# Two-armed robot for assembly benches

**Who needs it**
- Factories that assemble, turn over and pass parts at benches built for a standing worker. The jobs need two hands.

**What it is**
- An industrial robot with two arms on one body, bolted to the floor.

**It must**
- Carry 10 kg in each hand, with the load's centre up to 100 mm in front of the tool flange.
- Reach at least 780 mm from shoulder to tool flange, over a 900 mm high bench pushed against its foot.
- Move an elbow out of the way while the tool stands still.
- Turn its body at least 150° each way, at 110°/s or more.
- Move every arm joint at 150°/s or more, and spin the tool at 350°/s or more.
- Repeat a position within ±0.2 mm.
- Hold both loads when the power fails.

**Limits**
- Mass: 250 kg at most.
- It passes an 800 mm door upright, arms held forward.
- Workshop dust and oil mist.
- Grease and moving cables can be renewed without taking joints apart.

**It must fit**
- Floor plate: eight M16 threads, at 140 and 220 mm from its centre lines, and two 12 mm dowels at the front corners, 200 mm from both lines.
- Tools to ISO 9409-1-63-4-M6.
- Our 200 V servo cabinet, which stands beside it.
- At each tool: four 24 V wires and two 4 mm air hoses. Nothing hangs outside the arms.

**Business**
- 300 robots a year.
- Factory cost: €32,000 at most, without the cabinet.
- We are a machine builder with turning, milling, boring, grinding, gear cutting, sheet metal, welding, painting and assembly. Regular suppliers do iron and light-metal castings, forgings, extrusions, plastics, rubber, electronics, heat treatment and plating.

---

**What a full hand asks of the shoulder**

Six axes place a tool but fix the elbow. The brief wants the elbow free, so each arm gets seven, A1 at the chest to A7 at the tool. A waist makes fifteen. Upper arm and forearm are 360 mm each and the hand 155, which puts the flange 875 mm from the shoulder.

The worst hold is a straight, level arm. The load acts 0.975 m from the shoulder: 10 kg × 9.81 × 0.975 = 96 N m. I estimate the arm beyond A2 at 21.5 kg, centred at 0.42 m, which adds 89. The shoulder therefore holds 185 N m. At the elbow the load gives 60 N m and 10 kg of forearm and hand gives 29, so 89 together. The wrist holds about 28.

The shoulders sit 1200 mm high. The waist stands 92.5 mm in front of the floor plate's middle and the shoulders 100 mm in front of the waist. That leaves them only 57.5 mm behind the foot's front edge; with the waist over the middle it would be 150, all lost from the reach over the bench.

**Fourteen joints with a hole through them**

Cables must stay inside, so every joint needs an open middle. I first consider ordinary servo motors behind flat gears. A 600 W motor is already 160 mm long; with a 33 mm gear, each A1 drive takes 193 mm. Two of them back to back in the chest, with 67 mm between them for cables, make the robot about 910 mm wide, too wide for the door. A short hollow actuator with a frameless motor takes 98.5 mm. Two leave 67 mm between their backs for cables, and the width over the shoulders is 2 × (265 + 95.5) = 721 mm.

The gear is a strain-wave unit with a cross-roller bearing. A planetary gear with 3 arcminutes of play would let the flange wander 0.76 mm at full reach.

Seven sizes of actuator would mean 600 of each a year. I use three:

- Large, gear size 40, 1100 W, for A1 and A2: 260 N m lasting, 398 peak.
- Medium, size 25, 400 W, for A3 and A4: 95 and 157 N m.
- Small, size 20, 200 W, for A5 to A7: 34 and 57 N m at A5 and A6.

Their ratio is 100. A7 gets 50, so that 400°/s at the tool asks about the same motor speed as 200°/s at A5. It still has 24 N m, and a load centred in front of the flange asks little of it.

Each rotor hangs on a hollow steel shaft in two thin ball bearings inside the frame's hub, with no bearing behind. A wave spring loads them with 250, 160 or 100 N, more than the gear's thrust. Spring-applied brakes of 5, 2.5 and 1.2 N m act ahead of the gears, so they hold 500, 250 and 120 N m at a ratio of 100. Frames and rear caps are turned from 6061 bar and then milled; at 1,200 to 1,800 of a size a year I don't want a casting tool for each.

**A waist for three bundles**

With both arms and loads stretched sideways, the waist turns about 56 kg m². A large arm actuator would give 7 rad/s², and its 29 mm bore would have to pass three cable bundles. I choose a hollow cycloidal reducer with its own main bearings and a 36 mm tube through it. A 600 W motor hangs below, to one side, and drives through 23 and 73 teeth. The whole ratio is 36.57 × 73/23 = 116. Its 600 N m peak gives 10.7 rad/s², so 130°/s takes about 0.2 s.

**Castings that serve left and right**

Each link is a flat paddle round a bend axis that runs into a round about a roll axis. The same six links build both arms, so I need 600 of each a year. An upper arm milled from solid starts as a 17 kg block, and the cost aim rules that out. Die casting needs costly tools for six cored shapes. I sand cast them in A356, heat treat to T6 and mill the seats. Iron would be 2.7 times as heavy, and the elbow has only 6 N m to spare.

In the upper arm I close the neck to a box, with a deck on both sides of the cables and a 15 mm web on the output.

The torso is also sand cast in A356. The pedestal doesn't move, so it can be cast iron with a 16 mm wall. It flares from 235 mm at the neck to about 430 at the foot. A welded one would need a rolled oblique cone for every robot; a casting needs one pattern.

The twelve arm covers are injection moulded in PC-ABS, 600 of each kind a year. Aluminium covers would need their rims milled and would weigh on the arm. Foam gaskets, squeezed from 1.5 to 1 mm, are meant to keep dust and mist out. Panels are laser-cut steel.

**Reaching the screws**

A link sits on its gear's output with a close pilot, a dowel and a ring of screws. At the shoulder a key reaches nine of the twelve M6 threads. By friction they hold 9 × 12.7 kN × 0.15 × 0.06 m = 1,030 N m, against a peak of 398. Some heads lie inside the link. A straight driver reaches them through tapped holes in the far wall, which plugs close afterwards.

At the waist, the reducer's own screw circle would lie out of reach below the torso. A steel flange moves the torso's eight M8 screws to places under the top lid and the rear panel.

**Cables and grease**

Motor, brake and encoder wires climb the pedestal, pass the waist and divide in the chest. In each arm they follow the roll axes, swing out under a cover, pass the bend joint's bore and return under the opposite cover. Brackets tie them on both sides of a joint, so that a known length takes the turn. Four wires and two hoses go on through the tool flange. Each arm's harness plugs into a base harness in the neck, and is meant to be drawn through the open links with its plugs on.

Every arm gear has two grease plugs on the outside, inlet and outlet, with ways through the link or tool flange to the teeth. The waist's plugs are behind the panels.

**Building it**

Actuators are built on the bench. The waist drive goes into the pedestal, then come the flange, the torso and the base harnesses. Each arm grows outward from the chest, an actuator and a link at a time, and then gets its own harness. Covers and panels close it. Two M10 eyebolts, rated 230 kg each, lift the robot by threads under the top lid.

**Against the brief**

- Load: holding torque met at the shoulder, 185 of 260 N m, and the wrist, 28 of 34. The elbow, 89 of 95 on estimated masses, is to be tested, and the bearings are to be confirmed.
- Reach: met, 875 mm. At bench height the flange gets about 760 mm past the foot's front edge.
- Free elbow: met, by the seventh axis.
- Body turn: met, ±170° at 130°/s.
- Speeds: met, 170°/s at the slowest arm joints and 400°/s at the tool.
- Repeatability: to be tested.
- Power failure: met; the brakes hold more than each joint's load, and the waist axis is upright.
- Mass: met, 220 kg.
- Door: met, 721 mm.
- Dust and oil mist: to be tested.
- Grease: met. Moving cables: no joint comes apart for them, but drawing a full harness through is to be tested.
- Floor plate, cabinet supply and tool lines: met, with nothing outside the arms.
- Tool pattern: missed in part. The four M6 threads fit, and so does the standard's dowel hole, which takes the place of one of the flange's own twelve screws. The standard's 40 mm centring recess is missing, as an 11 mm flange has no room for it in front of the gear's seal. Before release the flange must become 17 mm thick and get that recess. This makes each hand 6 mm longer, so the room that the two hands need to pass each other must first be worked out for that length. The model still has the 11 mm flange with a 17 mm bore, without the recess. The added length and weight take about 1.4 of the elbow's 6 N m.
- Cost: not costed; parts and hours must be priced against the €32,000 before release. Three shared actuator sizes, links common to both arms and sand castings serve it.

The slim arm costs cable life. At A3, 345 mm of bundle takes 170° of twist, about 490° a metre. At the far ends of A4, A6 and A7 I estimate bends of 12 to 16 mm radius, where 20 is usual. The arm harness is a wear part, but this stays open: before release the loops under the forearm and hand covers must be widened to keep 20 mm at the ends of travel, or the cable maker must confirm the tighter bends and a flexing test set when the harness is changed.

The elbow's margin is thin and needs weighed parts. I estimate 47 MPa in the upper arm's neck at peak torque, and 1.8 mm of movement at the tool; both need a test. The gear makers must confirm the tilting moments, about 500 N m at A1 and 1,000 at the waist. The battery that keeps the turn counts lasts some four years.

design.py (build123d, millimetres) builds the pieces and their assembly, and ends with product, the parts list, where each made piece names the folder of its shop programs. Its other words: bodies: what moves as one, the first standing still; joins: how the copies of a body hold; joints: a tree, each at 0 in the pose drawn; couples: gears, screws, belts and cables; order: each copy with the way it comes from, and how far; show: about six seconds of the product at work; stands: false if it is held, hung or bolted down; mounted: what a wall, door or bench holds; part_of: the larger machine; yearly: how many are made in a year; spec: the ratings, loads, sizes and flows of such a product; drives: what moves each axis; tools: tool points with their payload; harnesses: wires and cables with their ends, holds and runs, cut to length. Part 1 of 4:

FILE: design.py
"""Dual-arm robot with fifteen axes: a waist, and two like arms of seven hollow actuators each, for 10 kg an arm."""

import math
from collections import defaultdict, namedtuple
from dataclasses import dataclass, replace
from functools import cache

from build123d import *


# ---------------------------------------------------------------- axes
SHOULDER_Z, SHOULDER_Y, SHOULDER_X = 1200, -100, 265
UPPER_ARM_LENGTH, FOREARM_LENGTH, HAND_LENGTH = 360, 360, 155
WAIST_RANGE, WAIST_SPEED = 170, 130
ARM_RANGE = (180, 110, 170, 135, 180, 110, 180)
ARM_SPEED = (170, 170, 170, 170, 200, 200, 400)
ARM_RATIO = (100, 100, 100, 100, 100, 100, 50)
ARM_TORQUE = ((260, 398), (260, 398), (95, 157), (95, 157), (34, 57), (34, 57), (24, 39))  # N m lasting and peak: the motor's at 75%, or the gear's limit
PAYLOAD_KG = 10
WAIST = -3
POSE = {"left": (-35, -53, -11.5, -104.5, -5, 26, 0), "right": (49.5, 62, 23, 110.5, 53, -97, 0)}

# ---------------------------------------------------------------- screws (ISO 4762, class 12.9, set with medium threadlocker) and fits
PITCH = {2.5: 0.45, 3: 0.5, 4: 0.7, 5: 0.8, 6: 1, 8: 1.25, 10: 1.5, 16: 2}
CLEAR = {2.5: 2.9, 3: 3.4, 4: 4.5, 5: 5.5, 6: 6.6, 8: 9, 16: 18}
HEAD = {2.5: 4.5, 3: 5.5, 4: 7, 5: 8.5, 6: 10, 8: 13, 16: 24}
KEY = {2.5: 2, 3: 2.5, 4: 3, 5: 4, 6: 5, 8: 6, 16: 14}
SINK = {3: 6.2, 4: 7.6, 6: 11}  # counterbores and ways for a head
SINK_CAP_T, SINK_CAP_GRIP = 2, 0.25  # a cap with a sealing rib shuts a counterbore over its screw
SLIP, PILOT_SLIP, BOND = 0.04, 0.1, 0.06  # on the diameter, taken off the shaft
RING_GRIP, SEAL_GRIP, YOKE_GRIP = 0.02, 0.15, 0.03  # a ball bearing's tight seats are k5 and N7; an oil seal's coat and lip are tight; a yoke is pressed on cold
LEAD = 0.5  # lead-in chamfer
PIN_L, PIN_FIT = 10, 0.02  # dowel pins (ISO 2338) clock the links; one half is tight by so much, the other free
PIN_TRAVEL = 1  # far from a close pilot (the large outputs and the waist's), the free half lies in a slot that points at the axis
EARTH_M, BASE_EARTH_M, LUG_T = 3, 4, 0.8  # each earth lug has a screw of its own, on bare metal
ACCESS_M, ACCESS_DEPTH, ACCESS_WAY = {3: 6, 4: 6, 6: 8}, 12, 7  # a straight driver passes a plugged thread in the far wall, and a channel over the barrel's seat
ACCESS_SPOT = {6: 7, 8: 9}  # a spot face, level with the plug, gives the drill a square start
EYEBOLT_M = 10  # threads for a pair of eyebolts DIN 580, 230 kg each
FLIP = Rot(180, 0, 0)
ALONG_X = Rot(0, 90, 0)

# ---------------------------------------------------------------- actuators
# Their z runs from the output face back through gear, motor, brake and encoder.
FLANGE_T, SPIGOT, WALL_T = 14, 1.5, 3.5
BEARING_W, SEAL_W, LAND_W, SPRING_H = 7, 4, 5.5, 2.5  # the frame's land between the bearings holds the oil seal and bears the wave spring
SPRING_W, SPRING_PRESS, YOKE_NOSE, PULLER_M = 2.3, 0.1, 1, 3
AIR_GAP, END_TURNS, SHAFT_FLAT = 0.4, 3.5, 0.5
WINDING_GAP, STATOR_LEDGE = 1.5, 1  # air between the potted end turns and earthed metal
LINING_T, LINING_PLAY, BRAKE_PLATE_T = 2, 0.1, 2
SQUARE_PLAY = 0.15  # a side, between the brake's disc and its hub
MOTOR_SOCKET = 9
PLATE_T, O_RING = 2, 1  # the seal plate's rim, and the cord under it, which is squeezed by a quarter
GREASE_PORT, PORT_RING, PLATE_PIN_D, PLATE_PIN_L = 2, 3, 3, 6  # two ports in the seal plate face the teeth; each has an O-ring to the link, and a pin keeps them in line
GREASE_M, GREASE_THREAD, GREASE_SPOT, GREASE_WAY, GREASE_WAY_L = 5, 7.5, 7, 3, 24  # from a plug through the link's web to a port
RING_SCREWS, WAVE_SCREWS, REAR_SCREWS = 12, 4, 3
REAR_M, BOARD_M, HUB_SET_M, BRACKET_M = 3, 2.5, 3, 3
CAP_DEPTH, CAP_T, DISC_GAP, ROOM_OFFSET = 12, 1.5, 1.7, 8  # the encoder has a closed room in the cap, off centre toward its board
CAP_HOLLOW = (102, 129)  # lightens the large cap
HUB_L, HUB_WALL, DISC_T, MAGNET_T, MAGNET_W = 6.5, 3.5, 1, 2.5, 3.5
BOARD_T, BOARD_POST, BOARD_R, BOARD_EDGE, BOARD_HALF = 1.6, 3, 36, 16.5, 29  # the board is drawn about the small shaft's axis
BOARD_HOLES = [(20.5, -24), (20.5, 24)]
READ_HEAD_X, BOARD_SOCKET_X, DISC_R, TRACK_R = 22, 31, 23, 20.5
BOARD_SOCKET, SOCKET_SEAL_W, SOCKET_SEAL_T = (4.5, 15.9), 2, 3  # JST B7B-PH, and the foam round it
ENCODER_NETS = ("+5V", "GND", "BAT", "GND", "D+", "D-", "SCREEN")
ENCODER_ANGLE, MOTOR_ANGLE, BRAKE_ANGLE, EARTH_ANGLE = 100, -50, -88, -125
TUBE_WALL, TUBE_GAP, TUBE_PLAY, TUBE_END_PLAY, TUBE_SEAT, TUBE_MOUTH = 1.5, 0.5, 0.15, 0.8, 2.5, 2.5
BRACKET_T, BRACKET_W, BRACKET_SIDE, BRACKET_HIGH, BRACKET_PITCH, BRACKET_KNEE = 1.52, 7, 6.5, 17, 6, 8
BRACKET_SCREWS = [(0, 0), (-BRACKET_PITCH, 0)]
BAR_L, BAR_W, BAR_HEAD = 13, 5, (3.5, 10, 1)  # a cable tie sits on a bar, behind a head that it can't pass


@dataclass(frozen=True)
class Actuator:
    name: str
    gear: str  # type and size of the strain-wave unit
    gear_d: float
    gear_l: float
    ring_pcd: float  # cross-roller outer ring to frame
    ring_m: int
    ring_z: float
    out_d: float  # circular spline, the output
    out_pcd: float
    out_m: int
    outs: int
    cup_d: float  # flexspline
    flange_d: float  # frame to link
    mount_pcd: float
    mount_m: int
    mounts: int
    sunk: float  # counterbores of the mounting screws
    body_d: float
    stator_d: float
    rotor_d: float
    motor_l: float
    brake_l: float
    shaft_d: float
    shaft_bore: float
    bearing: int
    spring_t: float
    preload: int  # N on the bearings, more than the wave generator's thrust at peak torque
    nose_d: float  # carries the wave generator, and runs in the front seal
    nose_seal_d: float
    collar_l: float
    wave_m: int
    web: float  # of the link on the output
    watts: int
    amps: float
    brake_nm: float

    pilot_d = property(lambda a: a.body_d + 1)
    bearing_d = property(lambda a: a.shaft_d + 12)
    hub_d = property(lambda a: a.bearing_d + 6)
    yoke_d = property(lambda a: a.rotor_d - 4)
    yoke_cup_d = property(lambda a: max(a.hub_d + 1, a.yoke_d - 8))
    yoke_bore = property(lambda a: a.tail_d)
    yoke_hub_d = property(lambda a: a.yoke_bore + 8)
    seal_d = property(lambda a: a.shaft_d + 7)
    plate_d = property(lambda a: a.cup_d + 6)
    plate_boss_d = property(lambda a: a.nose_seal_d + 4)
    o_ring_d = property(lambda a: a.cup_d + 2)
    tube_d = property(lambda a: a.shaft_bore - 2 * TUBE_GAP)
    tube_bore = property(lambda a: a.tube_d - 2 * TUBE_WALL)
    cap_collar_d = property(lambda a: a.tail_d - 1)
    half_step = property(lambda a: 180 / a.outs)
    pin_d = property(lambda a: a.mount_m)
    tail_d = property(lambda a: a.shaft_d - 1)
    flat_r = property(lambda a: a.tail_d / 2 - SHAFT_FLAT)
    wave_pcd = property(lambda a: a.shaft_d + 4 + a.wave_m)
    rear_pcd = property(lambda a: a.body_d - 6)
    bracket_r = property(lambda a: a.body_d / 2 - 4)
    plug_r = property(lambda a: a.rotor_d / 2 + 5)
    board_shift = property(lambda a: (a.shaft_d - SMALL.shaft_d) / 2)
    room_r = property(lambda a: DISC_R + a.board_shift + DISC_GAP)
    dust_track_d = property(lambda a: a.tail_d + 3)  # the brake hub's round end, which runs in the dust seal
    dust_seal_d = property(lambda a: a.dust_track_d + 10)
    port_pcd = property(lambda a: a.cup_d - 1)
    way_d = property(lambda a: a.cup_d - 8)  # cable way through the link's web
    seat_z = property(lambda a: a.gear_l + FLANGE_T)
    hub_z = property(lambda a: a.gear_l - 5)
    wave_z = property(lambda a: a.hub_z - 1 - a.collar_l)
    nose_seal_z = property(lambda a: min(a.wave_z - a.wave_m - 3.5 - SEAL_W, TUBE_SEAT + TUBE_MOUTH))
    mouth_z = property(lambda a: a.nose_seal_z - TUBE_SEAT - TUBE_MOUTH)
    land_z = property(lambda a: a.hub_z + BEARING_W)
    spring_z = property(lambda a: a.land_z + LAND_W)
    yoke_z = property(lambda a: a.spring_z + SPRING_H + BEARING_W)
    stack_z = property(lambda a: a.gear_l + WALL_T + WINDING_GAP + END_TURNS)
    stack_end = property(lambda a: a.stack_z + a.motor_l - 2 * END_TURNS)
    brake_z = property(lambda a: a.stack_end + END_TURNS + WINDING_GAP + SPIGOT)
    lining_z = property(lambda a: a.brake_z - SPIGOT + BRAKE_PLATE_T + LINING_PLAY)
    encoder_z = property(lambda a: a.brake_z + a.brake_l)
    disc_z = property(lambda a: a.encoder_z + 0.5 + HUB_L)
    length = property(lambda a: a.encoder_z + CAP_DEPTH + CAP_T)


LARGE = Actuator("Large", "flat hat type, size 40", gear_d=170, gear_l=33, ring_pcd=158, ring_m=6, ring_z=8, out_d=132, out_pcd=120, out_m=6, outs=12, cup_d=100,
                 flange_d=189, mount_pcd=179, mount_m=4, mounts=16, sunk=5, body_d=156, stator_d=140, rotor_d=94, motor_l=24, brake_l=20,
                 shaft_d=40, shaft_bore=33, bearing=6808, spring_t=0.8, preload=250, nose_d=38, nose_seal_d=48, collar_l=8, wave_m=4, web=10, watts=1100, amps=4.8, brake_nm=5)
MEDIUM = Actuator("Medium", "hat type, size 25", gear_d=110, gear_l=32, ring_pcd=102, ring_m=4, ring_z=9, out_d=85, out_pcd=77, out_m=4, outs=16, cup_d=62,
                  flange_d=130, mount_pcd=119, mount_m=4, mounts=12, sunk=5, body_d=108, stator_d=94, rotor_d=62, motor_l=20, brake_l=15,
                  shaft_d=30, shaft_bore=25, bearing=6806, spring_t=0.6, preload=160, nose_d=28, nose_seal_d=35, collar_l=5, wave_m=3, web=7, watts=400, amps=2.5, brake_nm=2.5)
SMALL = Actuator("Small", "flat hat type, size 20", gear_d=90, gear_l=19, ring_pcd=84, ring_m=3, ring_z=5, out_d=69, out_pcd=61.4, out_m=3, outs=12, cup_d=50,
                 flange_d=105, mount_pcd=97, mount_m=3, mounts=12, sunk=0, body_d=88, stator_d=76, rotor_d=52, motor_l=18, brake_l=11,
                 shaft_d=25, shaft_bore=21, bearing=6805, spring_t=0.5, preload=100, nose_d=24, nose_seal_d=32, collar_l=4, wave_m=3, web=7, watts=200, amps=1.4, brake_nm=1.2)
ARM_DRIVES = (LARGE, LARGE, MEDIUM, MEDIUM, SMALL, SMALL, SMALL)

TOOL_D, TOOL_T, TOOL_BORE, TOOL_PCD, TOOL_M, TOOL_DOWEL = 80, 11, 17, 63, 6, 6
TOOL_GREASE = Rot(0, 0, 165)  # between the screws
GROMMET_BORE, GROMMET_COLLAR, GROMMET_GRIP = 7, (26, 1.5), 0.3  # it shuts the bore round the user lines; the seal plate clamps its collar

# ---------------------------------------------------------------- links
# A link is a flat paddle about its bend axis (z, the cover on top) that flows into a round about its roll axis (+x).
Keyhole = namedtuple("Keyhole", "radius half length blend corner")
Nose = namedtuple("Nose", "tip radius angle edge")  # the wedge in which the round ends
SEAT_T, PAD, SEAT_GROOVE, WEB_PAD, BOSS_WALL = 14, 3, 4, 2, 3.5
COVER_INSET, COVER_WALL, COVER_SEAT, COVER_DRAFT = 2.5, 2.5, 3.2, 2
BOSS_FILLET, CREASE_FILLET = COVER_WALL / 2, 3  # inside the larger covers, round the screws' bosses and round the facet
GASKET_T, GASKET_GAP, COVER_FOOT, TAIL_FOOT = 1.5, 1, 1.3, (1.1, 12)  # the cover stands on feet, which leave the foam squeezed by a third
MARK_L, MARK_W, MARK_DEPTH, MARK_ASIDE = 16, 4, 1.5, -4
PAD_W, PAD_RISE, COLLAR_RISE = 12, 2, 2  # raised pads and collars on the rounds
DIMPLE_DEPTH, DIMPLE_EDGE = 1.2, 5


@dataclass(frozen=True)
class Link:
    name: str
    bend: Actuator
    roll: Actuator
    holds_bend: bool  # it houses the bend actuator and sits on the roll output; else the other way round
    paddle: Keyhole
    face: float  # z of the barrel's open end
    lid: float  # z of the cover's face
    radius: float  # of the round
    end: float  # x of the round's open end
    roll_x: float  # x of the roll actuator's output face
    nose: Nose
    edge: float
    blend: float
    wall: float
    sweep: float  # radius kept free for the next link's barrel
    dome: float  # the cover's height
    crown: Keyhole
    fullness: float
    cover_m: int
    screws: tuple  # (x, y) of the cover's screws on one side
    side: int  # where the zero marks are
    mark_x: float  # the zero mark on the round
    grease: tuple  # the grease plugs' angle on the output, and the radius of their seats
    pad_l: float = 0  # of the pad under the zero mark
    collar_x: float = 0  # the raised collar near the round's end
    deck: tuple = ()  # closes the neck to a box, on both sides of the cables: its start, its underside, half the gap and half the room under it
    facet: tuple = ()  # the cover's flat slope toward the tail: its height there, and its angle
    dimple: float = 0  # the round hollow in the cover's crown
    roots: tuple = ()  # the roll output's threads that a key can reach, counted both ways from the cover's side

    bend_z = property(lambda k: k.face - k.bend.seat_z if k.holds_bend else k.face - 1 + k.bend.gear_l)
    screw_places = property(lambda k: sorted({(x, s * y) for x, y in k.screws for s in (1, -1)}))
    room_end = property(lambda k: k.roll_x - k.roll.web if k.holds_bend else k.end - SEAT_T)
    mark_z = property(lambda k: k.lid - 6 - MARK_L / 2 if k.holds_bend else k.bend_z - 1 - MARK_L / 2)
    driver = property(lambda k: k.roll if k.holds_bend else k.bend)


SHOULDER = Link("Shoulder", LARGE, LARGE, True, Keyhole(95.5, 70, 116, 60, 22), face=2, lid=67, radius=90, end=165, roll_x=133,
                nose=Nose(99, 200, 6, 19), edge=9, blend=16, wall=6, sweep=97, dome=39, crown=Keyhole(30, 28, 40, 10, 24), fullness=2,
                cover_m=4, screws=((106, 42), (42, 74), (-28, 81), (-77, 38)), side=1, mark_x=128, grease=(90, 89), roots=(1, 2, 4, 5, 6))
UPPER_ARM = Link("Upper arm", replace(LARGE, web=15), MEDIUM, False, Keyhole(93, 64, 124, 70, 14), face=13, lid=62, radius=66, end=166, roll_x=212,
                 nose=Nose(98, 60, 10, 14), edge=6, blend=22, wall=6, sweep=97, dome=34, crown=Keyhole(27, 25, 34, 10, 21), fullness=1.9,
                 cover_m=4, screws=((114, 38), (46, 69), (-28, 78), (-73, 40)), side=1, mark_x=155, grease=(75, 92), facet=(9, 17), dimple=50, deck=(64, 50, 25, 51))
ELBOW = Link("Elbow", MEDIUM, MEDIUM, True, Keyhole(67, 50, 144, 70, 10), face=0, lid=58, radius=63, end=179, roll_x=UPPER_ARM_LENGTH - UPPER_ARM.roll_x,
             nose=Nose(96.5, 28, 45, 24), edge=6, blend=15, wall=5.5, sweep=69, dome=22, crown=Keyhole(20, 16, 62, 60, 14), fullness=2.4,
             cover_m=4, screws=((134, 38), (70, 41), (8, 57), (-45, 36)), side=-1, mark_x=168, grease=(90, 54), facet=(6, 17), roots=(0, 1, 2, 3, 5, 7))
FOREARM = Link("Forearm", MEDIUM, SMALL, False, Keyhole(67, 44, 142, 160, 22), face=15, lid=54, radius=55, end=222, roll_x=255,
               nose=Nose(90, 24, 45, 15), edge=6, blend=18, wall=5.5, sweep=69, dome=28, crown=Keyhole(20, 14, 50, 40, 12), fullness=1.9,
               cover_m=4, screws=((130, 29), (70, 38), (8, 57), (-45, 36)), side=-1, mark_x=168, grease=(78.75, 66), pad_l=31, collar_x=200)
WRIST = Link("Wrist", SMALL, SMALL, True, Keyhole(54, 33, 96, 27, 14), face=7, lid=54, radius=49.5, end=120, roll_x=FOREARM_LENGTH - FOREARM.roll_x,
             nose=Nose(68, 22, 32, 18), edge=5, blend=12, wall=4.6, sweep=56, dome=20, crown=Keyhole(26, 14, 64, 25, 11), fullness=2.4,
             cover_m=3, screws=((86.5, 23), (10, 45), (-46, 0)), side=1, mark_x=106, grease=(135, 48.5), pad_l=20, roots=(0, 1, 3, 4, 5, 6))
HAND = Link("Hand", SMALL, SMALL, False, Keyhole(54, 49, 68, 80, 11), face=8, lid=49.5, radius=53.5, end=HAND_LENGTH - TOOL_T - SMALL.seat_z, roll_x=HAND_LENGTH - TOOL_T,
            nose=Nose(56.5, 100, 4, 5), edge=3, blend=16, wall=4.5, sweep=56, dome=21, crown=Keyhole(14, 13, 24, 20, 11), fullness=2.1,
            cover_m=3, screws=((60, 36), (-7, 45.5), (-46, 0)), side=1, mark_x=86, grease=(75, 53), pad_l=31, collar_x=102, facet=(7, 18))
LINKS = (SHOULDER, UPPER_ARM, ELBOW, FOREARM, WRIST, HAND)
LINK_TURNS = (Rot(0, 180, 0), Rot(0, 0, 0), Rot(0, 0, 180), FLIP, Rot(0, 180, 0), Rot(0, 0, 0))  # how each lies in the arm
COLLAR_LUG = (208, 15)  # on the forearm's collar: x and length
HEAD_RELIEF = (103.4, 2.6)  # in the hand's lip, over the heads of the wrist actuator's screws

# ---------------------------------------------------------------- pedestal (the waist axis is z)
BASE, BASE_T, BASE_CORNER, BASE_Y, FOOT_BLEND = 500, 18, 100, 92.5, 24
BOLT_M, BOLT_NEAR, BOLT_FAR, DOWEL_D, DOWEL_AT = 16, 140, 220, 12, 200
BOLT_L, WASHER_T, DATUM_PAD = 40, 3, (40, 5)
BASE_STEP, BASE_STEP_AT = 2.5, 232  # the corners that the bolts stand on lie lower than the middle
FOOT_PAD, FOOT_PAD_AT = (44, 40, 8), Plane((207, 80, 68), (0, 1, 0), (1, 0, 0.2))  # raised, low on the column's side
TERMINAL_M, TERMINAL_AT, TERMINAL_WASHER = 8, Pos(-190, BASE_Y + 190, BASE_T), (8.4, 16, 1.6)  # for the cell's earth wire, on bare metal
SILL_W, SILL_SUNK, SILL_T, SILL_SPOT = 16, 9, 8, (14, 1)  # in the connector panel's opening; it takes the earth strap
PEDESTAL_EYES = [(0, -107.5), (0, 107.5)]  # the bare pedestal is lifted by these
GROUND = Pos(0, 0, BOLT_L - WASHER_T - BASE_T)  # it stands on the cell's floor plate, which its bolts go into
WAIST_Z, NECK_R, SEAM = 892, 117.5, 2
COLUMN = [(8, 88, 216), (150, 60, 189), (290, 37, 165), (430, 18, 144), (570, 6, 128), (710, 1, 120), (800, 0, NECK_R), (WAIST_Z, 0, NECK_R)]  # z, centre y, radius
COLUMN_WALL, COLUMN_TOP_T = 16, 22
SOLE_OPENING = 2 * (COLUMN[0][2] - COLUMN_WALL) - 4
EDGE_BREAK = 0.5  # on the milled underside, the dowel holes and both sides of the waist's seam
PANEL_T, PANEL_EDGE = 3.04, 0.4  # the connector panel's outer edge is broken; the smaller panels are tumbled
Panel = namedtuple("Panel", "plane width height corner rim m screws")


def back_plane(y, z, lean):
    """A face on the robot's back, leaning forward by that angle; its y runs upward."""
    return Plane((0, y, z), (-1, 0, 0), (0, math.cos(math.radians(lean)), math.sin(math.radians(lean))))


def mirrored(*places):
    return tuple(sorted({(i * u, j * v) for u, v in places for i in (1, -1) for j in (1, -1)}))


CONNECTOR_LEAN, BACK_LEAN, PANEL_MARGIN = 20, 30, 4
CONNECTOR_PANEL = Panel(back_plane(186, 232, CONNECTOR_LEAN), 170, 320, 8, 16, 5, mirrored((77, 152), (0, 152), (77, 76), (77, 0)))
SERVICE_COVER = Panel(back_plane(100, 785, 0), 110, 110, 8, 15, 5, mirrored((47, 47)))
USER_PANEL = Panel(back_plane(69, 1105, BACK_LEAN), 150, 106, 34, 15, 4, mirrored((68, 18), (36, 46)))
TOP_LID = Panel(Plane((0, SHOULDER_Y, 1336)), 132, 68, 33, 14, 4, mirrored((59, 0), (26, 27)))
Socket = namedtuple("Socket", "name flange body out back screws columns rows earths", defaults=[0])
POWER_SOCKET = Socket("Power socket", (70, 48), (54, 38), 24, 16, mirrored((31, 18)), 7, 6, earths=1)
SIGNAL_SOCKET = Socket("Signal socket", (62, 28), (46, 22), 20, 14, mirrored((27.5, 0)), 8, 3)
WAIST_SOCKET = SIGNAL_SOCKET._replace(name="Waist power socket", columns=4, rows=2)
USER_SOCKET = Socket("User socket", (26, 26), (15, 15), 12, 12, mirrored((9.5, 9.5)), 2, 2)
# No plug fits another's socket: like sockets have their coding key in different holes, and the waist's power socket has a wall across it
CODE_X, CODE_D, CODE_L, CODE_DEPTH, SOCKET_FLOOR, SOCKET_WALL_X = (-15, 15, 0), 3, 20, 6, 4, 11
POWER_AT = [(-28, 63), (-28, 0)]
SIGNAL_AT, WAIST_POWER_AT = [(-35, -56), (35, -56), (35, -98)], [(-35, -98)]
USER_AT = [(-51, 115), (-20, 115), (11, 115)]
AIR_AT = [(u, v) for v in (64, 28, -8) for u in (29, 55)]
AIR_OUT_AT, USER_OUT_AT, AIR_M = [(-36, 5), (36, 5)], (0, 5), 12
RELIEF_AT, RELIEF_SCREWS, RELIEF_W, RELIEF_HIGH, RELIEF_FOOT = (-12, 129.5), mirrored((23, 0)), 70, 100, (6, 12.5)  # strain relief behind the panel
FINGER_W, FINGER_L, FINGER_PITCH, FINGER_HEAD = 8, 22, 28, (15, 4, 1)
PANEL_EARTHS = {"left": (-56, 31.5, 180), "right": (-56, -33, 180), "waist": (-56, -126, 180), "strap": (56, -126, 0)}  # one for each power socket and the strap, and how its lug is turned
UNION_OUT, UNION_IN, PORT_D, PORT_PITCH, PORT_DEPTH, HOSE_D = 14, 18, 16.662, 1.337, 10, 4
BATTERY_AT, BATTERY_SCREWS, BATTERY_HIGH, BATTERY_PLUGS = (46, 112), mirrored((0, 25)), 32, [(0, -12), (0, 0), (0, 12)]

# ---------------------------------------------------------------- torso
CHEST_R, CHEST_END_R, CHEST_HALF, CHEST_RECESS_R = 121, 116, 129, 107
NECK = [(WAIST_Z + SEAM, -NECK_R, NECK_R, NECK_R), (950, -124, 120, 119), (1010, -148, 125, 122), (1070, -180, 127, 124), (1140, -196, 127, 124), (1230, -198, 127, 124)]  # z, front, back, half width
CREST = [(1270, 200, 80), (TOP_LID.plane.origin.Z, 78, 44)]  # z, half length, half width
NECK_BLEND, BACK_EDGE, CREST_BLEND = 20, 14, 30
TORSO_WALL, TORSO_WEB = 8, 14
CHEST_CAP_X, CHEST_CAP_D, CHEST_CAP_T, CHEST_CAP_BORE, CHEST_CAP_SEAT = 26, 34, 4, 24, 118.5
RIM_LUG_AT, RIM_LUG_R, RIM_LUG_L = (-112, 1086), 6, 30  # under each rim of the chest
# The whole robot is lifted by two eyebolts in bosses under the top lid, with its arms held forward
TORSO_EYES, EYE_BOSS_D, EYE_BOSS_L = mirrored((46, 0)), 25, 30

# ---------------------------------------------------------------- waist drive
CASE_FLANGE_D, CASE_FLANGE_T, CASE_D, CASE_DEPTH, CASE_FLOOR, CASE_BORE = 218, 12, 190, 37, 15, 156
CASE_PCD, WAIST_M, WAIST_SCREWS, WAIST_PIN_D = 204, 6, 12, 5
REDUCER_D, REDUCER_PCD, REDUCER_FLANGE_T, REDUCER_BODY_D, REDUCER_L, REDUCER_RATIO = 182, 168, 18, 150, 58, 36.57
CARRIER_D, CARRIER_BORE, CARRIER_PCD, CARRIER_M, CARRIER_SCREWS = 120, 53.1, 98, 8, 8
# The steel centre tube turns with the carrier, on an O-ring; its foot runs in the gear case's oil seal.
WAIST_BORE, WAIST_TUBE_D, WAIST_TUBE_FLANGE, WAIST_TUBE_FLANGE_T, WAIST_TUBE_PCD, WAIST_TUBE_M, WAIST_TUBE_SPIGOT = 36, 40, 69, 4, 62, 3, 6
WAIST_TRACK_L, WAIST_MOUTH, WAIST_O_RING, OUTLET_M = 10, 4, (53, 2), 4
# The waist flange brings the torso's screws under the top lid and the user panel, where a straight driver reaches them.
WAIST_FLANGE_D, WAIST_FLANGE_T, WAIST_PILOT_D, WAIST_PILOT_L, WAIST_WAY_D = 202, 14, 116, 3, 71
TORSO_HOLES = [(side * x, y) for x, y in ((11, -87.5), (31, -87.5), (22, 63), (46, 63)) for side in (1, -1)]
POST_W, POST_SIDE, POST_HIGH, POST_NECK, POST_SCREWS = 16, 7, 110, (7, 24), mirrored((4, 0))  # the bundles twist between tie posts far below and above the tube
MODULE, PINION_TEETH, GEAR_TEETH, BACKLASH, GEAR_W, GEAR_PCD, GEAR_M, GEAR_PILOT = 1.25, 23, 73, 0.08, 12, 62, 4, 72
GEAR_JOURNAL, GEAR_BORE, GEAR_BEARING_D, WAIST_SEAL_D, WAIST_SEAL_W = 50, 45, 65, 52, 5
MOTOR_X = MODULE * (PINION_TEETH + GEAR_TEETH) / 2
MOTOR_SQUARE, MOTOR_L, MOTOR_PILOT, MOTOR_PCD, MOTOR_M, MOTOR_SHAFT, MOTOR_SHAFT_L, MOTOR_KEY = 60, 160, 50, 70, 5, 14, 32, 5
MOTOR_PILOT_L, PINION_W, PINION_WAY, KEYWAY_TO = 3.5, 15, 34, 9.3  # keyway after DIN 6885
CASE_Z = WAIST_Z - CASE_DEPTH
GEAR_Z = CASE_Z + CASE_FLOOR + 5
REDUCER_Z = WAIST_Z + CASE_FLANGE_T
CARRIER_Z = REDUCER_Z + REDUCER_L
WAIST_FLANGE_Z = CARRIER_Z + WAIST_FLANGE_T
TORSO_Z = WAIST_FLANGE_Z - WAIST_PILOT_L


# ================================================================ sketches and features that many pieces share
def circle_of(pcd, count, start=0.0):
    """Places (x, y), evenly spaced on a pitch circle."""
    return [(pcd / 2 * math.cos(t), pcd / 2 * math.sin(t)) for t in (math.radians(start + 360 * i / count) for i in range(count))]


def on(plane, places):
    where = plane.location if isinstance(plane, Plane) else plane
    return [where * Pos(u, v) for u, v in places]


Round = namedtuple("Round", "r z radius")  # a square corner of a profile that is rounded


def broken(corners):
    """The corners (r, z) of a closed profile; one with a third number is cut back by so much."""
    points = []
    for before, corner, after in zip(corners[-1:] + corners[:-1], corners, corners[1:] + corners[:1]):
        r, z, *size = corner
        for other in (before, after) if size else ():
            share = size[0] / math.dist((r, z), other[:2])
            points.append((r + (other[0] - r) * share, z + (other[1] - z) * share))
        if not size:
            points.append((r, z))
    return points


def half_section(corners):
    with BuildSketch(Plane.XZ) as section:
        Polygon(*broken([corner[:2] if isinstance(corner, Round) else corner for corner in corners]), align=None)
        for r, z, radius in (corner for corner in corners if isinstance(corner, Round)):
            fillet(section.vertices().sort_by_distance((r, z))[0], radius)
    return section.sketch


def turned(corners):
    """A body of revolution about z, for seats that are cut on other axes."""
    with BuildPart() as body:
        revolve(half_section(corners), Axis.Z)
    return body.part


def disc(diameter, z0, z1, mode=Mode.ADD):
    with Locations((0, 0, (z0 + z1) / 2)):
        Cylinder(diameter / 2, abs(z1 - z0), mode=mode)


def block(width, depth, z0, z1, mode=Mode.ADD):
    with Locations((0, 0, (z0 + z1) / 2)):
        Box(width, depth, abs(z1 - z0), mode=mode)


def drilled(places, diameter, depth):
    """Holes that run down from these places."""
    with Locations(*places):
        disc(diameter, -depth, 0, Mode.SUBTRACT)


def pin_slot(place, diameter, depth):
    """A slot for a dowel's free half, along the place's x, that runs down from it."""
    with BuildSketch(Plane(place)) as slot:
        SlotCenterToCenter(PIN_TRAVEL, diameter + PIN_FIT)
    extrude(slot.sketch, -depth, mode=Mode.SUBTRACT)


def pointed(places, diameter, depth):
    """Holes that end in the drill's point of 118 degrees."""
    r = diameter / 2
    hole = turned([(0, 0), (0, -depth - 0.6 * r), (r, -depth), (r, 0)])
    add([where * hole for where in places], mode=Mode.SUBTRACT)


def thread_depth(m):
    return 2 * m + 1.5


def tap_drill_depth(m):
    return thread_depth(m) + 2.5 * PITCH[m]


def tapped(places, m):
    """Blind threads, each with its tap drill's hole beyond."""
    drilled(places, m - PITCH[m], tap_drill_depth(m))
    drilled(places, m, thread_depth(m))


def dowelled(places, diameter):
    """Blind reamed holes for dowel pins, each with its drill's hole beyond."""
    drilled(places, diameter - 0.2, PIN_L / 2 + 1.2)
    drilled(places, diameter - PIN_FIT, PIN_L / 2 + 0.2)


def grease_ports(a):
    return circle_of(a.port_pcd, 2)


def plate_pin(a):
    return Pos(0, a.cup_d / 2 - 1)


def grease_plugs(a, at, radius):
    """The seats of the inlet's and the outlet's plug, in the piece that lies on a seal plate at that place."""
    return [at * Rot(0, 0, angle) * Pos(radius, 0, -a.web / 2) * ALONG_X for angle in (0, 180)]


def grease_bores(a, radius):
    """Diameter and depth of the tap drill and of the way behind a plug."""
    depth = radius - (a.port_pcd - GREASE_PORT) / 2 + 0.2
    return [(GREASE_M - PITCH[GREASE_M], max(GREASE_THREAD + 2, depth - GREASE_WAY_L)), (GREASE_WAY, depth)]


def plate_holes(a, at):
    """Place, diameter and depth of the holes over the seal plate's ports and its pin."""
    return [(port, GREASE_PORT, a.web / 2) for port in on(at, grease_ports(a))] + [(at * plate_pin(a), PLATE_PIN_D + 0.2, PLATE_PIN_L - PLATE_T + 0.5)]


def grease_ways(a, at, radius):
    """Fresh grease goes in at one plug and through the gear, and the old comes out at the other."""
    drilled(grease_plugs(a, at, radius), GREASE_M, GREASE_THREAD)
    for diameter, depth in grease_bores(a, radius):
        pointed(grease_plugs(a, at, radius), diameter, depth)
    for spot, diameter, depth in plate_holes(a, at):
        drilled([spot], diameter, depth)


def inset(outline, by):
    return Keyhole(outline.radius - by, outline.half - by, outline.length - by, outline.blend + by, max(outline.corner - by, 3))


def keyhole(outline, z=0.0):
    """The outline of a paddle or cover: a circle that blends into a straight tail."""
    radius, half, length, blend, corner = outline
    neck = math.sqrt((radius + blend) ** 2 - (half + blend) ** 2)
    x, y = neck * radius / (radius + blend), (half + blend) * radius / (radius + blend)
    with BuildSketch(Plane.XY.offset(z)) as sketch:
        with BuildLine():
            ThreePointArc((x, y), (-radius, 0), (x, -y))
            for side in (1, -1):
                RadiusArc((x, side * y), (neck, side * half), -side * blend)
                Line((neck, side * half), (length - corner, side * half))
                RadiusArc((length - corner, side * half), (length, side * (half - corner)), side * corner)
            Line((length, corner - half), (length, half - corner))
        make_face()
    return sketch.sketch


# ================================================================ links
def bullet(radius, nose, end):
    """The round of a link: a cylinder along x that ends in a rounded wedge."""
    lean, wide = math.radians(nose.angle), radius + 20
    apex = nose.tip - nose.radius * (1 / math.cos(lean) - 1)
    with BuildPart() as body:
        with BuildSketch(Plane((0, 0, 0), (0, 0, 1), (1, 0, 0))):
            Circle(radius)
        extrude(amount=2 * end)
        with BuildSketch() as plan:
            Polygon((apex, 0), (apex + wide * math.tan(lean), -wide), (3 * end, -wide), (3 * end, wide), (apex + wide * math.tan(lean), wide), align=None)
            fillet(plan.vertices().sort_by(Axis.X)[0], nose.radius)
        extrude(amount=wide, both=True, mode=Mode.INTERSECT)
        fillet([e for e in body.edges() if e.geom_type != GeomType.LINE and e.center().X < 2 * end - 1], nose.edge)
        split(bisect_by=Plane.YZ.offset(end), keep=Keep.BOTTOM)
    return body.part


@cache
def link_skin(k):
    """The outside of a link, solid."""
    top, tail = max(k.lid, k.radius + 0.5), k.paddle.length
    with BuildPart() as skin:
        extrude(keyhole(k.paddle, k.face + PAD), k.radius + 40, dir=(0, 0, 1))
        fillet(skin.faces().sort_by(Axis.Z)[0].edges(), k.edge)
        add(bullet(k.radius, k.nose, k.end))
        fillet(skin.edges(Select.NEW), k.blend)
        with BuildSketch(Plane.XZ):
            Polygon((-200, k.lid), (tail - 1, k.lid), (tail + 2, top), (300, top), (300, 300), (-200, 300), align=None)
        extrude(amount=200, both=True, mode=Mode.SUBTRACT)
        disc(2 * k.paddle.radius - 2, k.face, k.face + PAD + k.edge + 1)
        if x := k.collar_x:
            add(ALONG_X * turned([(k.radius - 2, x - 4), (k.radius + COLLAR_RISE, x), (k.radius + COLLAR_RISE, x + 4), (k.radius + 0.5, k.end), (k.radius - 2, k.end)]))
    return skin.part


def barrel_seat(k):
    """The ring in the barrel that takes the actuator's frame, or the web that lies on its output."""
    with BuildPart() as seat:
        disc(2 * k.paddle.radius - (5 if k.holds_bend else 2), k.face, k.face + SEAT_T if k.holds_bend else k.bend_z + k.bend.web)
        if k.holds_bend:
            with Locations(*inner_holes(k)):
                disc(ACCESS_WAY, 0, k.room_end + k.paddle.radius, Mode.SUBTRACT)
        elif k.deck:  # the cables run over this edge
            fillet(seat.edges().sort_by(Axis.Z)[-1], k.wall)
    return seat.part


def neck_deck(k):
    """Two angles, each a deck on a thick side wall, that run from the web into the round."""
    start, under, gap, room = k.deck
    with BuildPart() as deck:
        with BuildSketch(Plane.YZ.offset(start)) as angle:
            Polygon((room, k.face), (k.paddle.radius, k.face), (k.paddle.radius, 2 * k.lid), (gap, 2 * k.lid), (gap, under), (room, under), align=None)
            fillet(angle.vertices().group_by(Axis.Y)[1], 4)
            mirror(about=Plane.YZ)
        extrude(amount=k.end - start)
        with Locations(roll_place(k)):  # clear of the actuator
            disc(k.roll.body_d + k.wall, 0, k.roll.length + k.wall / 2, Mode.SUBTRACT)
    return deck.part


@cache
def link_room(k, stock=0.0):
    """The cored room in a link; with stock, as it is before the screws' seats are machined."""
    nose = Nose(k.nose.tip + k.wall, k.nose.radius - k.wall, k.nose.angle, max(k.nose.edge - k.wall, 3))
    inner, outline, floor = k.radius - k.wall - 1, inset(k.paddle, k.wall + 1.5), k.face + PAD + k.wall
    ceiling = k.lid - 4.5
    with BuildPart() as room:
        with BuildSketch(Plane.YZ.offset(k.paddle.radius - 10)):  # the throat between the paddle and the round
            Circle(inner - 0.5)
            with Locations((0, floor + 0.5)):
                RectangleRounded(2 * outline.half - 1, 2 * k.lid, 3, align=(Align.CENTER, Align.MIN), mode=Mode.INTERSECT)
        extrude(amount=k.room_end - k.paddle.radius + 10)
        add(bullet(inner, nose, k.room_end))
        split(bisect_by=Plane.XY.offset(ceiling), keep=Keep.BOTTOM)
        with BuildPart() as tray:
            extrude(keyhole(outline, floor), k.lid + 10 - floor, dir=(0, 0, 1))
            fillet(tray.faces().sort_by(Axis.Z)[0].edges(), 3)
        add(barrel_seat(k), mode=Mode.SUBTRACT)
        if k.deck:
            add(neck_deck(k), mode=Mode.SUBTRACT)
        for x, y in k.screw_places:
            boss = 2 * k.cover_m if k.holds_bend and x < k.paddle.radius else tap_drill_depth(k.cover_m) + 1.5  # short over an actuator
            with Locations((x, y)):
                disc(3 * k.cover_m + 1, k.lid - boss, k.lid + 20, Mode.SUBTRACT)
        driver, pad = k.driver, WEB_PAD if k.holds_bend else stock
        if pad:
            with Locations(output_place(k)):
                disc(seat_groove_d(driver) - 1, -driver.web - pad, 0, Mode.SUBTRACT)
        if k.holds_bend:
            with Locations(*[seat * Rot(0, 0, 40) for seat in nose_holes(k)]):
                disc(SINK[driver.out_m] + 2 * BOSS_WALL, -1, k.room_end - k.nose.tip, Mode.SUBTRACT)
    return room.part


def output_seat(a):
    """What is machined out of a link for an actuator's output: skirt, pilot and cable way."""
    skirt, way, behind = a.gear_d / 2 + 1, a.way_d / 2, -a.web - WEB_PAD - 0.5
    return [(0, behind), (way, behind), (way, 0), (a.out_d / 2, 0), (a.out_d / 2, SPIGOT, LEAD), (skirt, SPIGOT), (skirt, a.gear_l), (0, a.gear_l)]


def frame_seat(a):
    """The bore that takes an actuator's frame."""
    r = a.pilot_d / 2
    return [(0, a.seat_z - 1), (r + LEAD + 1, a.seat_z - 1), (r, a.seat_z + LEAD), (r, a.seat_z + SEAT_T + 0.5), (0, a.seat_z + SEAT_T + 0.5)]


def bend_place(k):
    """Where the bend actuator lies in a link."""
    return Pos(0, 0, k.bend_z) * (Location() if k.holds_bend else FLIP)


def roll_place(k):
    """Where the roll actuator lies in a link."""
    return Plane((k.roll_x, 0, 0), (0, 0, 1), (1 if k.holds_bend else -1, 0, 0)).location


def mount_holes(a):
    return circle_of(a.mount_pcd, a.mounts, 180 / a.mounts)


def mount_pin(a):
    """Where the dowel pin between an actuator's frame and its link stands, on the face between them."""
    return Pos(a.mount_pcd / 2, 0, a.seat_z) * FLIP


def output_pin(a):
    return Rot(0, 0, a.half_step) * Pos(a.out_pcd / 2, 0)


def output_place(k):
    """Where the output that carries a link lies in it."""
    return roll_place(k) if k.holds_bend else bend_place(k) * Rot(0, 0, k.bend.half_step)


def root_holes(k):
    """The seats of the screws that hold a link on its output."""
    a = k.driver
    seats = on(output_place(k) * Pos(0, 0, -a.web) * FLIP, circle_of(a.out_pcd, a.outs))
    if k.holds_bend:
        return [seat for n, seat in enumerate(seats) if min(n, a.outs - n) in k.roots]
    taken = BRACKET_SIDE + BRACKET_T + HEAD[a.out_m] / 2  # by the cable bracket
    return [seat for seat in seats if seat.position.X < 0 or not 0 < seat.position.Y < taken]


def nose_holes(k):
    """Those that go in from outside. Their counterbores lie in bosses, and caps shut them."""
    return [seat for seat in root_holes(k) if seat.position.Z < k.face]


def inner_holes(k):
    """Those that are set from inside, and driven across the empty barrel."""
    return [seat for seat in root_holes(k) if k.holds_bend and seat.position.Z > k.face]


def access_plugs(k):
    """On their axes in the barrel's far wall, each with its outer edge flush."""
    edge = ACCESS_M[k.roll.out_m] / 2
    return [seat * Pos(0, 0, k.room_end + math.sqrt(k.paddle.radius ** 2 - (abs(seat.position.Y) + edge) ** 2)) for seat in inner_holes(k)]


def plate_place(k):
    """Where the seal plate under a link lies in it."""
    return output_place(k) * Rot(0, 0, k.grease[0])


def seat_groove_d(a):
    return a.out_pcd + SINK[a.out_m] + 2


def web_bracket(k):
    return Pos(k.bend.out_pcd / 2, 0, k.bend_z + k.bend.web)


def side_place(k, x, z, out):
    """On the flank that carries the zero marks."""
    return Plane((x, k.side * out, z), (1, 0, 0), (0, k.side, 0))


def round_mark(k):
    """The zero mark of a link's roll axis. The shoulder's looks backward, where the chest has its own."""
    if k is SHOULDER:
        return Pos(k.mark_x, 0, k.radius)
    return side_place(k, k.mark_x, MARK_ASIDE, k.radius + PAD_RISE * bool(k.pad_l)).location


def raised_pad(top, length):
    with BuildPart() as pad:
        with BuildSketch(Plane(top).offset(-9)):
            SlotOverall(length + 7, PAD_W + 7)
        extrude(amount=9, taper=20)
    return pad.part


@cache
def link_pads(k):
    """The raised pad under a link's zero mark and the lug on its collar, if it has them."""
    pads = [raised_pad(round_mark(k), k.pad_l)] if k.pad_l else []
    if k is FOREARM:
        pads.append(raised_pad(side_place(k, COLLAR_LUG[0], MARK_ASIDE, k.radius + COLLAR_RISE + PAD_RISE).location, COLLAR_LUG[1]))
    return pads


def zero_marks(k):
    return [side_place(k, 0, k.mark_z, k.paddle.radius).location * Rot(0, 0, 90), round_mark(k)]


def marked(places):
    """Key slots on both sides of a joint, which lie in line when the axis is at zero."""
    with BuildSketch(*map(Plane, places)) as slots:
        SlotOverall(MARK_L, MARK_W)
    extrude(slots.sketch, MARK_DEPTH, both=True, mode=Mode.SUBTRACT)


def make_link(k):
    housed, driver = k.bend if k.holds_bend else k.roll, k.driver
    house_at, drive_at = (bend_place(k), roll_place(k)) if k.holds_bend else (roll_place(k), bend_place(k))
    with BuildPart() as link:
        add(link_skin(k))
        for pad in link_pads(k):
            add(pad)
        disc(2 * k.sweep, -k.radius - 1, k.face, Mode.SUBTRACT)
        add(link_room(k), mode=Mode.SUBTRACT)
        add(house_at * turned(frame_seat(housed)), mode=Mode.SUBTRACT)
        tapped(on(house_at * Pos(0, 0, housed.seat_z) * FLIP, mount_holes(housed)), housed.mount_m)
        add(drive_at * turned(output_seat(driver)), mode=Mode.SUBTRACT)
        drilled(root_holes(k), CLEAR[driver.out_m], driver.web)
        if driver.gear == LARGE.gear:
            pin_slot(output_place(k) * output_pin(driver), driver.pin_d, driver.web)
        else:
            drilled([output_place(k) * output_pin(driver)], driver.pin_d + PIN_FIT, driver.web)
        dowelled([house_at * mount_pin(housed)], housed.pin_d)
        if k.holds_bend:
            with Locations(drive_at):  # the seat of the screws, faced through the cable way
                disc(seat_groove_d(driver), -driver.web - SEAT_GROOVE, -driver.web, Mode.SUBTRACT)
            with Locations(*nose_holes(k)):
                disc(SINK[driver.out_m], 1, k.room_end - k.paddle.radius, Mode.SUBTRACT)
            with Locations(*access_plugs(k)):
                disc(ACCESS_M[driver.out_m], -ACCESS_DEPTH, 0, Mode.SUBTRACT)
                disc(ACCESS_SPOT[ACCESS_M[driver.out_m]], 0, ACCESS_DEPTH, Mode.SUBTRACT)
        else:
            if not driver.sunk:
                disc(HEAD_RELIEF[0], k.face, k.face + HEAD_RELIEF[1], Mode.SUBTRACT)
            drilled(on(web_bracket(k), BRACKET_SCREWS), BRACKET_M, driver.web)
        grease_ways(driver, plate_place(k), k.grease[1])
        pointed(grease_plugs(driver, plate_place(k), k.grease[1] + GREASE_SPOT), GREASE_SPOT, GREASE_SPOT)
        tapped(on(Pos(0, 0, k.lid), k.screw_places), k.cover_m)
        marked(zero_marks(k))
    return link.part


# ================================================================ covers
def facet_plane(k, wall):
    rise, lean = k.facet[0], math.radians(k.facet[1])
    return Plane((k.paddle.length - COVER_INSET, 0, rise), z_dir=(math.sin(lean), 0, math.cos(lean))).offset(-wall)


def dome(k, wall=0.0):
    """A cover's outside, or with a wall its inside, lofted through contours from the rim to the crown."""
    rim, height, contours = inset(k.paddle, COVER_INSET + wall), k.dome - wall, []
    for angle in map(math.radians, (0, 12, 26, 40, 54, 68, 80, 90)):
        reach = (math.cos(angle) ** k.fullness + math.sin(angle) ** k.fullness) ** (-1 / k.fullness)
        inward, upward = 1 - reach * math.cos(angle), reach * math.sin(angle)
        inward, upward = 0.97 * inward + 0.03 * upward, 0.94 * upward + 0.06 * inward  # draft at the rim, a slight fall at the crown
        contours.append(keyhole(Keyhole(*(a + (b - a) * inward for a, b in zip(rim, k.crown))), height * upward))
    with BuildPart() as body:
        loft(contours)
        if k.facet:
            split(bisect_by=facet_plane(k, wall), keep=Keep.BOTTOM)
        if k.dimple:
            with Locations((0, 0, height - DIMPLE_DEPTH / 2)):
                Cone(k.dimple / 2 - DIMPLE_EDGE, k.dimple / 2, DIMPLE_DEPTH, mode=Mode.SUBTRACT)
    return body.part


def notches(k, grow, z):
    """The pockets in a cover's rim that the screws sit in, each open to the outside."""
    rim, width = keyhole(k.paddle).wire(), HEAD[k.cover_m] + 2 + 2 * grow
    with BuildPart() as pocket:
        with BuildSketch(Plane.XY.offset(z)):
            with Locations((10, 0)):
                SlotCenterToCenter(20, width)
        extrude(amount=k.dome + 2, taper=-COVER_DRAFT)
    ways = [rim.closest_points(Vertex(x, y, 0))[0] - Vector(x, y) for x, y in k.screw_places]
    return [Pos(x, y) * Rot(0, 0, math.degrees(math.atan2(way.Y, way.X))) * pocket.part for (x, y), way in zip(k.screw_places, ways)]


@cache
def cover_outside(k):
    with BuildPart() as body:
        add(dome(k))
        add(notches(k, 0, COVER_SEAT), mode=Mode.SUBTRACT)
        drilled(on(Pos(0, 0, COVER_SEAT), k.screw_places), CLEAR[k.cover_m], COVER_SEAT)
    return body.part


@cache
def cover_inside(k):
    with BuildPart() as body:
        add(dome(k, COVER_WALL))
        if k.facet and k.cover_m > 3:
            fillet(body.faces().filter_by(facet_plane(k, COVER_WALL)).edges(), CREASE_FILLET)
        add(notches(k, 2, -1), mode=Mode.SUBTRACT)
        if k.cover_m > 3:  # the two smallest covers are low, and their bosses fill the corners
            fillet(body.edges(Select.NEW).filter_by_position(Axis.Z, LEAD, k.dome), BOSS_FILLET)
    return body.part


def cover_feet(k, grow=0.0):
    """A foot round each screw, and one at the edge of the tail."""
    with BuildSketch() as feet:
        with Locations(*k.screw_places):
            Circle(CLEAR[k.cover_m] / 2 + COVER_FOOT + grow)
        with Locations((k.paddle.length - COVER_INSET - TAIL_FOOT[0] - grow, 0)):
            Rectangle(TAIL_FOOT[0] + 10 * grow, TAIL_FOOT[1] + 2 * grow, align=(Align.MIN, Align.CENTER))
    return feet.sketch


def make_cover(k):
    with BuildPart() as cover:
        add(cover_outside(k))
        add(cover_inside(k), mode=Mode.SUBTRACT)
        extrude(cover_feet(k), GASKET_GAP, dir=(0, 0, -1))
        drilled(on(Location(), k.screw_places), CLEAR[k.cover_m], GASKET_GAP)
    return cover.part

def make_gasket(k):
    with BuildPart() as gasket:
        with BuildSketch():
            add(keyhole(inset(k.paddle, COVER_INSET - 0.5)))
            add(keyhole(inset(k.paddle, COVER_INSET + 4.5)), mode=Mode.SUBTRACT)
            with Locations(*k.screw_places):
                Circle(CLEAR[k.cover_m] / 2 + 4.5)
            add(cover_feet(k, 0.1), mode=Mode.SUBTRACT)
            add(keyhole(inset(k.paddle, COVER_INSET - 0.5)), mode=Mode.INTERSECT)
        extrude(amount=GASKET_T)
    return gasket.part


# ================================================================ pedestal and torso
def panel_prism(panel, grow, z0, z1):
    """A panel's outline, grown or shrunk, between two heights over its face."""
    with BuildPart() as prism:
        with BuildSketch(panel.plane.offset(z0)):
            RectangleRounded(panel.width + 2 * grow, panel.height + 2 * grow, max(panel.corner + grow, 8))
        extrude(amount=z1 - z0)
    return prism.part


def panel_flat(panel, stock=0.0):
    """The flat across the pedestal's back that a panel lies on, with a ramp at each end."""
    half = panel.height / 2 + PANEL_MARGIN
    with BuildPart() as flat:
        with BuildSketch(Plane(panel.plane.origin, panel.plane.y_dir, panel.plane.x_dir)):
            Polygon((-half, stock), (half, stock), (half, 5), (half + 45, 50), (-half - 45, 50), (-half, 5), align=None)
        extrude(amount=BASE / 2, both=True)
    return flat.part


def column(wall=0.0):
    with BuildPart() as body:
        for z, y, radius in COLUMN:
            with BuildSketch(Plane((0, y, z), (0, 1, 0), (0, 0, 1))):
                Circle(radius - wall)
        loft()
    return body.part


def base_outline():
    with BuildSketch() as outline:
        with Locations((0, BASE_Y)):
            RectangleRounded(BASE, BASE, BASE_CORNER)
        with Locations(Pos(0, BASE_Y + BASE / 2), Pos(-BASE / 2, BASE_Y) * Rot(0, 0, 90)):
            Rectangle(DATUM_PAD[0], 2 * DATUM_PAD[1])
    return outline.sketch


@cache
def pedestal_skin(stock=0.0):
    with BuildPart() as skin:
        extrude(base_outline(), BASE_T + BASE_STEP)
        add(column())
        fillet(skin.edges(Select.NEW), FOOT_BLEND)
        with Locations((0, BASE_Y)), PolarLocations(BASE_STEP_AT + BASE_CORNER / 2, 4, 45):
            block(BASE_CORNER, BASE, BASE_T, BASE_T + FOOT_BLEND, Mode.SUBTRACT)
        with BuildSketch(FOOT_PAD_AT):
            RectangleRounded(*FOOT_PAD)
        extrude(amount=-8, taper=-30)
        for panel in (CONNECTOR_PANEL, SERVICE_COVER):
            add(panel_flat(panel, stock), mode=Mode.SUBTRACT)
    return skin.part


@cache
def pedestal_room():
    z, y, _ = COLUMN[0]
    with BuildPart() as room:
        add(column(COLUMN_WALL))
        split(bisect_by=Plane.XY.offset(WAIST_Z - COLUMN_TOP_T), keep=Keep.BOTTOM)
        with Locations((0, y)):
            disc(SOLE_OPENING, -10, z + 20)
        for panel in (CONNECTOR_PANEL, SERVICE_COVER):
            add(Pos(panel.plane.z_dir * -17) * panel_flat(panel), mode=Mode.SUBTRACT)
            add(panel_prism(panel, -panel.rim, -30, 10))
        with Locations(SILL * Pos(0, -SILL_W / 2)):
            block(CONNECTOR_PANEL.width, 2 * SILL_W, -SILL_T, SILL_SPOT[1], Mode.SUBTRACT)
    return room.part


SILL = CONNECTOR_PANEL.plane.location * Pos(0, CONNECTOR_PANEL.rim + (SILL_W - CONNECTOR_PANEL.height) / 2, -SILL_SUNK)
SILL_EARTH = SILL * Pos(-30, 2) * Rot(0, 0, -90)
BOLTS = [(x, y + BASE_Y) for x, y in mirrored((BOLT_NEAR, BOLT_FAR), (BOLT_FAR, BOLT_NEAR))]
DOWELS = [(x, BASE_Y - DOWEL_AT) for x in (-DOWEL_AT, DOWEL_AT)]
CASE_HOLES = circle_of(CASE_PCD, WAIST_SCREWS, 180 / WAIST_SCREWS)
CASE_PIN = Pos(CASE_PCD / 2, 0, WAIST_Z)
PEDESTAL_MARK, NECK_MARK = (back_plane(y, WAIST_Z + z, 0).location * Rot(0, 0, 90) for y, z in ((NECK_R, -11), (NECK_R + 0.5, SEAM + 11)))  # the waist's zero marks


def make_pedestal():
    with BuildPart() as pedestal:
        add(pedestal_skin())
        add(pedestal_room(), mode=Mode.SUBTRACT)
        revolve(half_section([(0, WAIST_Z - COLUMN_TOP_T), (CASE_D / 2, WAIST_Z - COLUMN_TOP_T), (CASE_D / 2, WAIST_Z - LEAD), (CASE_D / 2 + LEAD, WAIST_Z), (0, WAIST_Z)]), Axis.Z, mode=Mode.SUBTRACT)
        tapped(on(Pos(0, 0, WAIST_Z), CASE_HOLES), WAIST_M)
        dowelled([CASE_PIN], WAIST_PIN_D)
        with Locations(*on(Pos(0, 0, BASE_T), DOWELS)):
            CounterSinkHole(DOWEL_D / 2, DOWEL_D / 2 + EDGE_BREAK, BASE_T, 90)
        sole, *_, top = pedestal.faces().filter_by(Plane.XY).sort_by(Axis.Z)
        chamfer(sole.edges() + top.outer_wire().edges(), EDGE_BREAK)
        drilled(on(Pos(0, 0, BASE_T), BOLTS), CLEAR[BOLT_M], BASE_T)
        for panel in (CONNECTOR_PANEL, SERVICE_COVER):
            tapped(on(panel.plane, panel.screws), panel.m)
        tapped(on(Pos(0, 0, WAIST_Z), PEDESTAL_EYES), EYEBOLT_M)
        drilled([TERMINAL_AT], TERMINAL_M, BASE_T)
        drilled([SILL_EARTH * Pos(0, 0, SILL_SPOT[1])], *SILL_SPOT)
        drilled([SILL_EARTH], BASE_EARTH_M, SILL_T)
        marked([PEDESTAL_MARK])
    return pedestal.part


CHEST = Plane((0, SHOULDER_Y, SHOULDER_Z), (0, 1, -1), (1, 0, 0)).location
CHEST_CAPS = [Plane((x, SHOULDER_Y - CHEST_CAP_SEAT, SHOULDER_Z), (1, 0, 0), (0, -1, 0)).location for x in (-CHEST_CAP_X, CHEST_CAP_X)]
A1_TURN = {"left": -20, "right": 20}  # their cable brackets point to the waist's bore
A1_PLACES = [Plane((side * (SHOULDER_X - SHOULDER.roll_x), SHOULDER_Y, SHOULDER_Z), (0, 0, -1), (-side, 0, 0)).location * Rot(0, 0, turn) for side, turn in zip((1, -1), A1_TURN.values())]
A1_SEAT_X = SHOULDER_X - SHOULDER.roll_x - LARGE.seat_z
CARRIER_HOLES = circle_of(CARRIER_PCD, CARRIER_SCREWS, 180 / CARRIER_SCREWS)
CARRIER_PIN, TORSO_PIN = Pos(0, CARRIER_PCD / 2, CARRIER_Z) * Rot(0, 0, 90), Pos(85, 0, TORSO_Z)
TORSO_MARKS = [NECK_MARK] + [Pos(side * (CHEST_HALF - 11), 0) * back_plane(SHOULDER_Y + CHEST_END_R + 1, SHOULDER_Z, 0).location for side in (1, -1)]  # with those of both A1


def neck(wall=0.0):
    with BuildPart() as body:
        for z, front, back, half in NECK:
            with BuildSketch(Plane((0, (front + back) / 2, z), (0, -1, 0), (0, 0, 1))):
                Ellipse((back - front) / 2 - wall, half - wall)
        loft()
        split(bisect_by=USER_PANEL.plane.offset(-2 * wall), keep=Keep.BOTTOM)
        if not wall:
            slope = body.faces().filter_by(USER_PANEL.plane)[0]
            fillet(slope.edges().filter_by(GeomType.LINE, reverse=True), BACK_EDGE)
    return body.part


@cache
def torso_skin():
    over, drop = 1.5 * CHEST_HALF, 1.5 ** 2 * (CHEST_R - CHEST_END_R)  # the drum is drawn long, blended, then cut to its width
    with BuildPart() as drum:
        with BuildSketch(Plane.XZ):
            with BuildLine():
                ThreePointArc((CHEST_R - drop, -over), (CHEST_R, 0), (CHEST_R - drop, over))
                Polyline((CHEST_R - drop, over), (0, over), (0, -over), (CHEST_R - drop, -over))
            make_face()
        revolve(axis=Axis.Z)
    with BuildPart() as skin:
        add(CHEST * drum.part)
        add(neck())
        fillet(skin.edges(Select.NEW), NECK_BLEND)
        for z, length, width in CREST:
            with BuildSketch(Plane((0, SHOULDER_Y, z))):
                Ellipse(length, width)
        loft()
        fillet(skin.edges(Select.NEW).filter_by(lambda e: abs(e.center().X) < CHEST_HALF), CREST_BLEND)
        for side in (1, -1):
            with Locations(Plane((side * CHEST_HALF, *RIM_LUG_AT), z_dir=(side, 0, 0))):
                Cone(RIM_LUG_R + 2, RIM_LUG_R - 2, 2 * RIM_LUG_L)
            split(bisect_by=Plane((side * CHEST_HALF, 0, 0), z_dir=(side, 0, 0)), keep=Keep.BOTTOM)
    return skin.part


@cache
def torso_room(stock=0.0):
    with BuildPart() as room:
        add(neck(TORSO_WALL))
        split(bisect_by=Plane.XY.offset(TORSO_Z + TORSO_WEB - 2))
        disc(WAIST_FLANGE_D - 2, TORSO_Z, TORSO_Z + TORSO_WEB + stock, Mode.SUBTRACT)
        with Locations(CHEST):
            for side in (1, -1):
                disc(2 * (CHEST_RECESS_R + TORSO_WALL), side * (A1_SEAT_X - SEAT_T), side * 2 * CHEST_HALF, Mode.SUBTRACT)
            disc(2 * (CHEST_R - TORSO_WALL - 1), SEAT_T - A1_SEAT_X, A1_SEAT_X - SEAT_T)
        for panel in (USER_PANEL, TOP_LID):
            add(panel_prism(panel, -panel.rim, -35, 10))
        with BuildSketch(TOP_LID.plane.offset(-EYE_BOSS_L)):  # each boss runs out into the wall of an A1 seat
            with Locations(*[(x + math.copysign(EYE_BOSS_D / 2, x), y) for x, y in TORSO_EYES]):
                SlotCenterToCenter(EYE_BOSS_D, EYE_BOSS_D)
        extrude(amount=2 * EYE_BOSS_L, mode=Mode.SUBTRACT)
    return room.part


def skirt_room():
    """The bell under the torso's web, which covers the waist reducer."""
    low, high, wide = WAIST_Z - 10, TORSO_Z, CASE_FLANGE_D / 2 + 2
    return [(0, low), (wide, low), (wide, REDUCER_Z + 10), (wide - 2, high, 4), (0, high)]
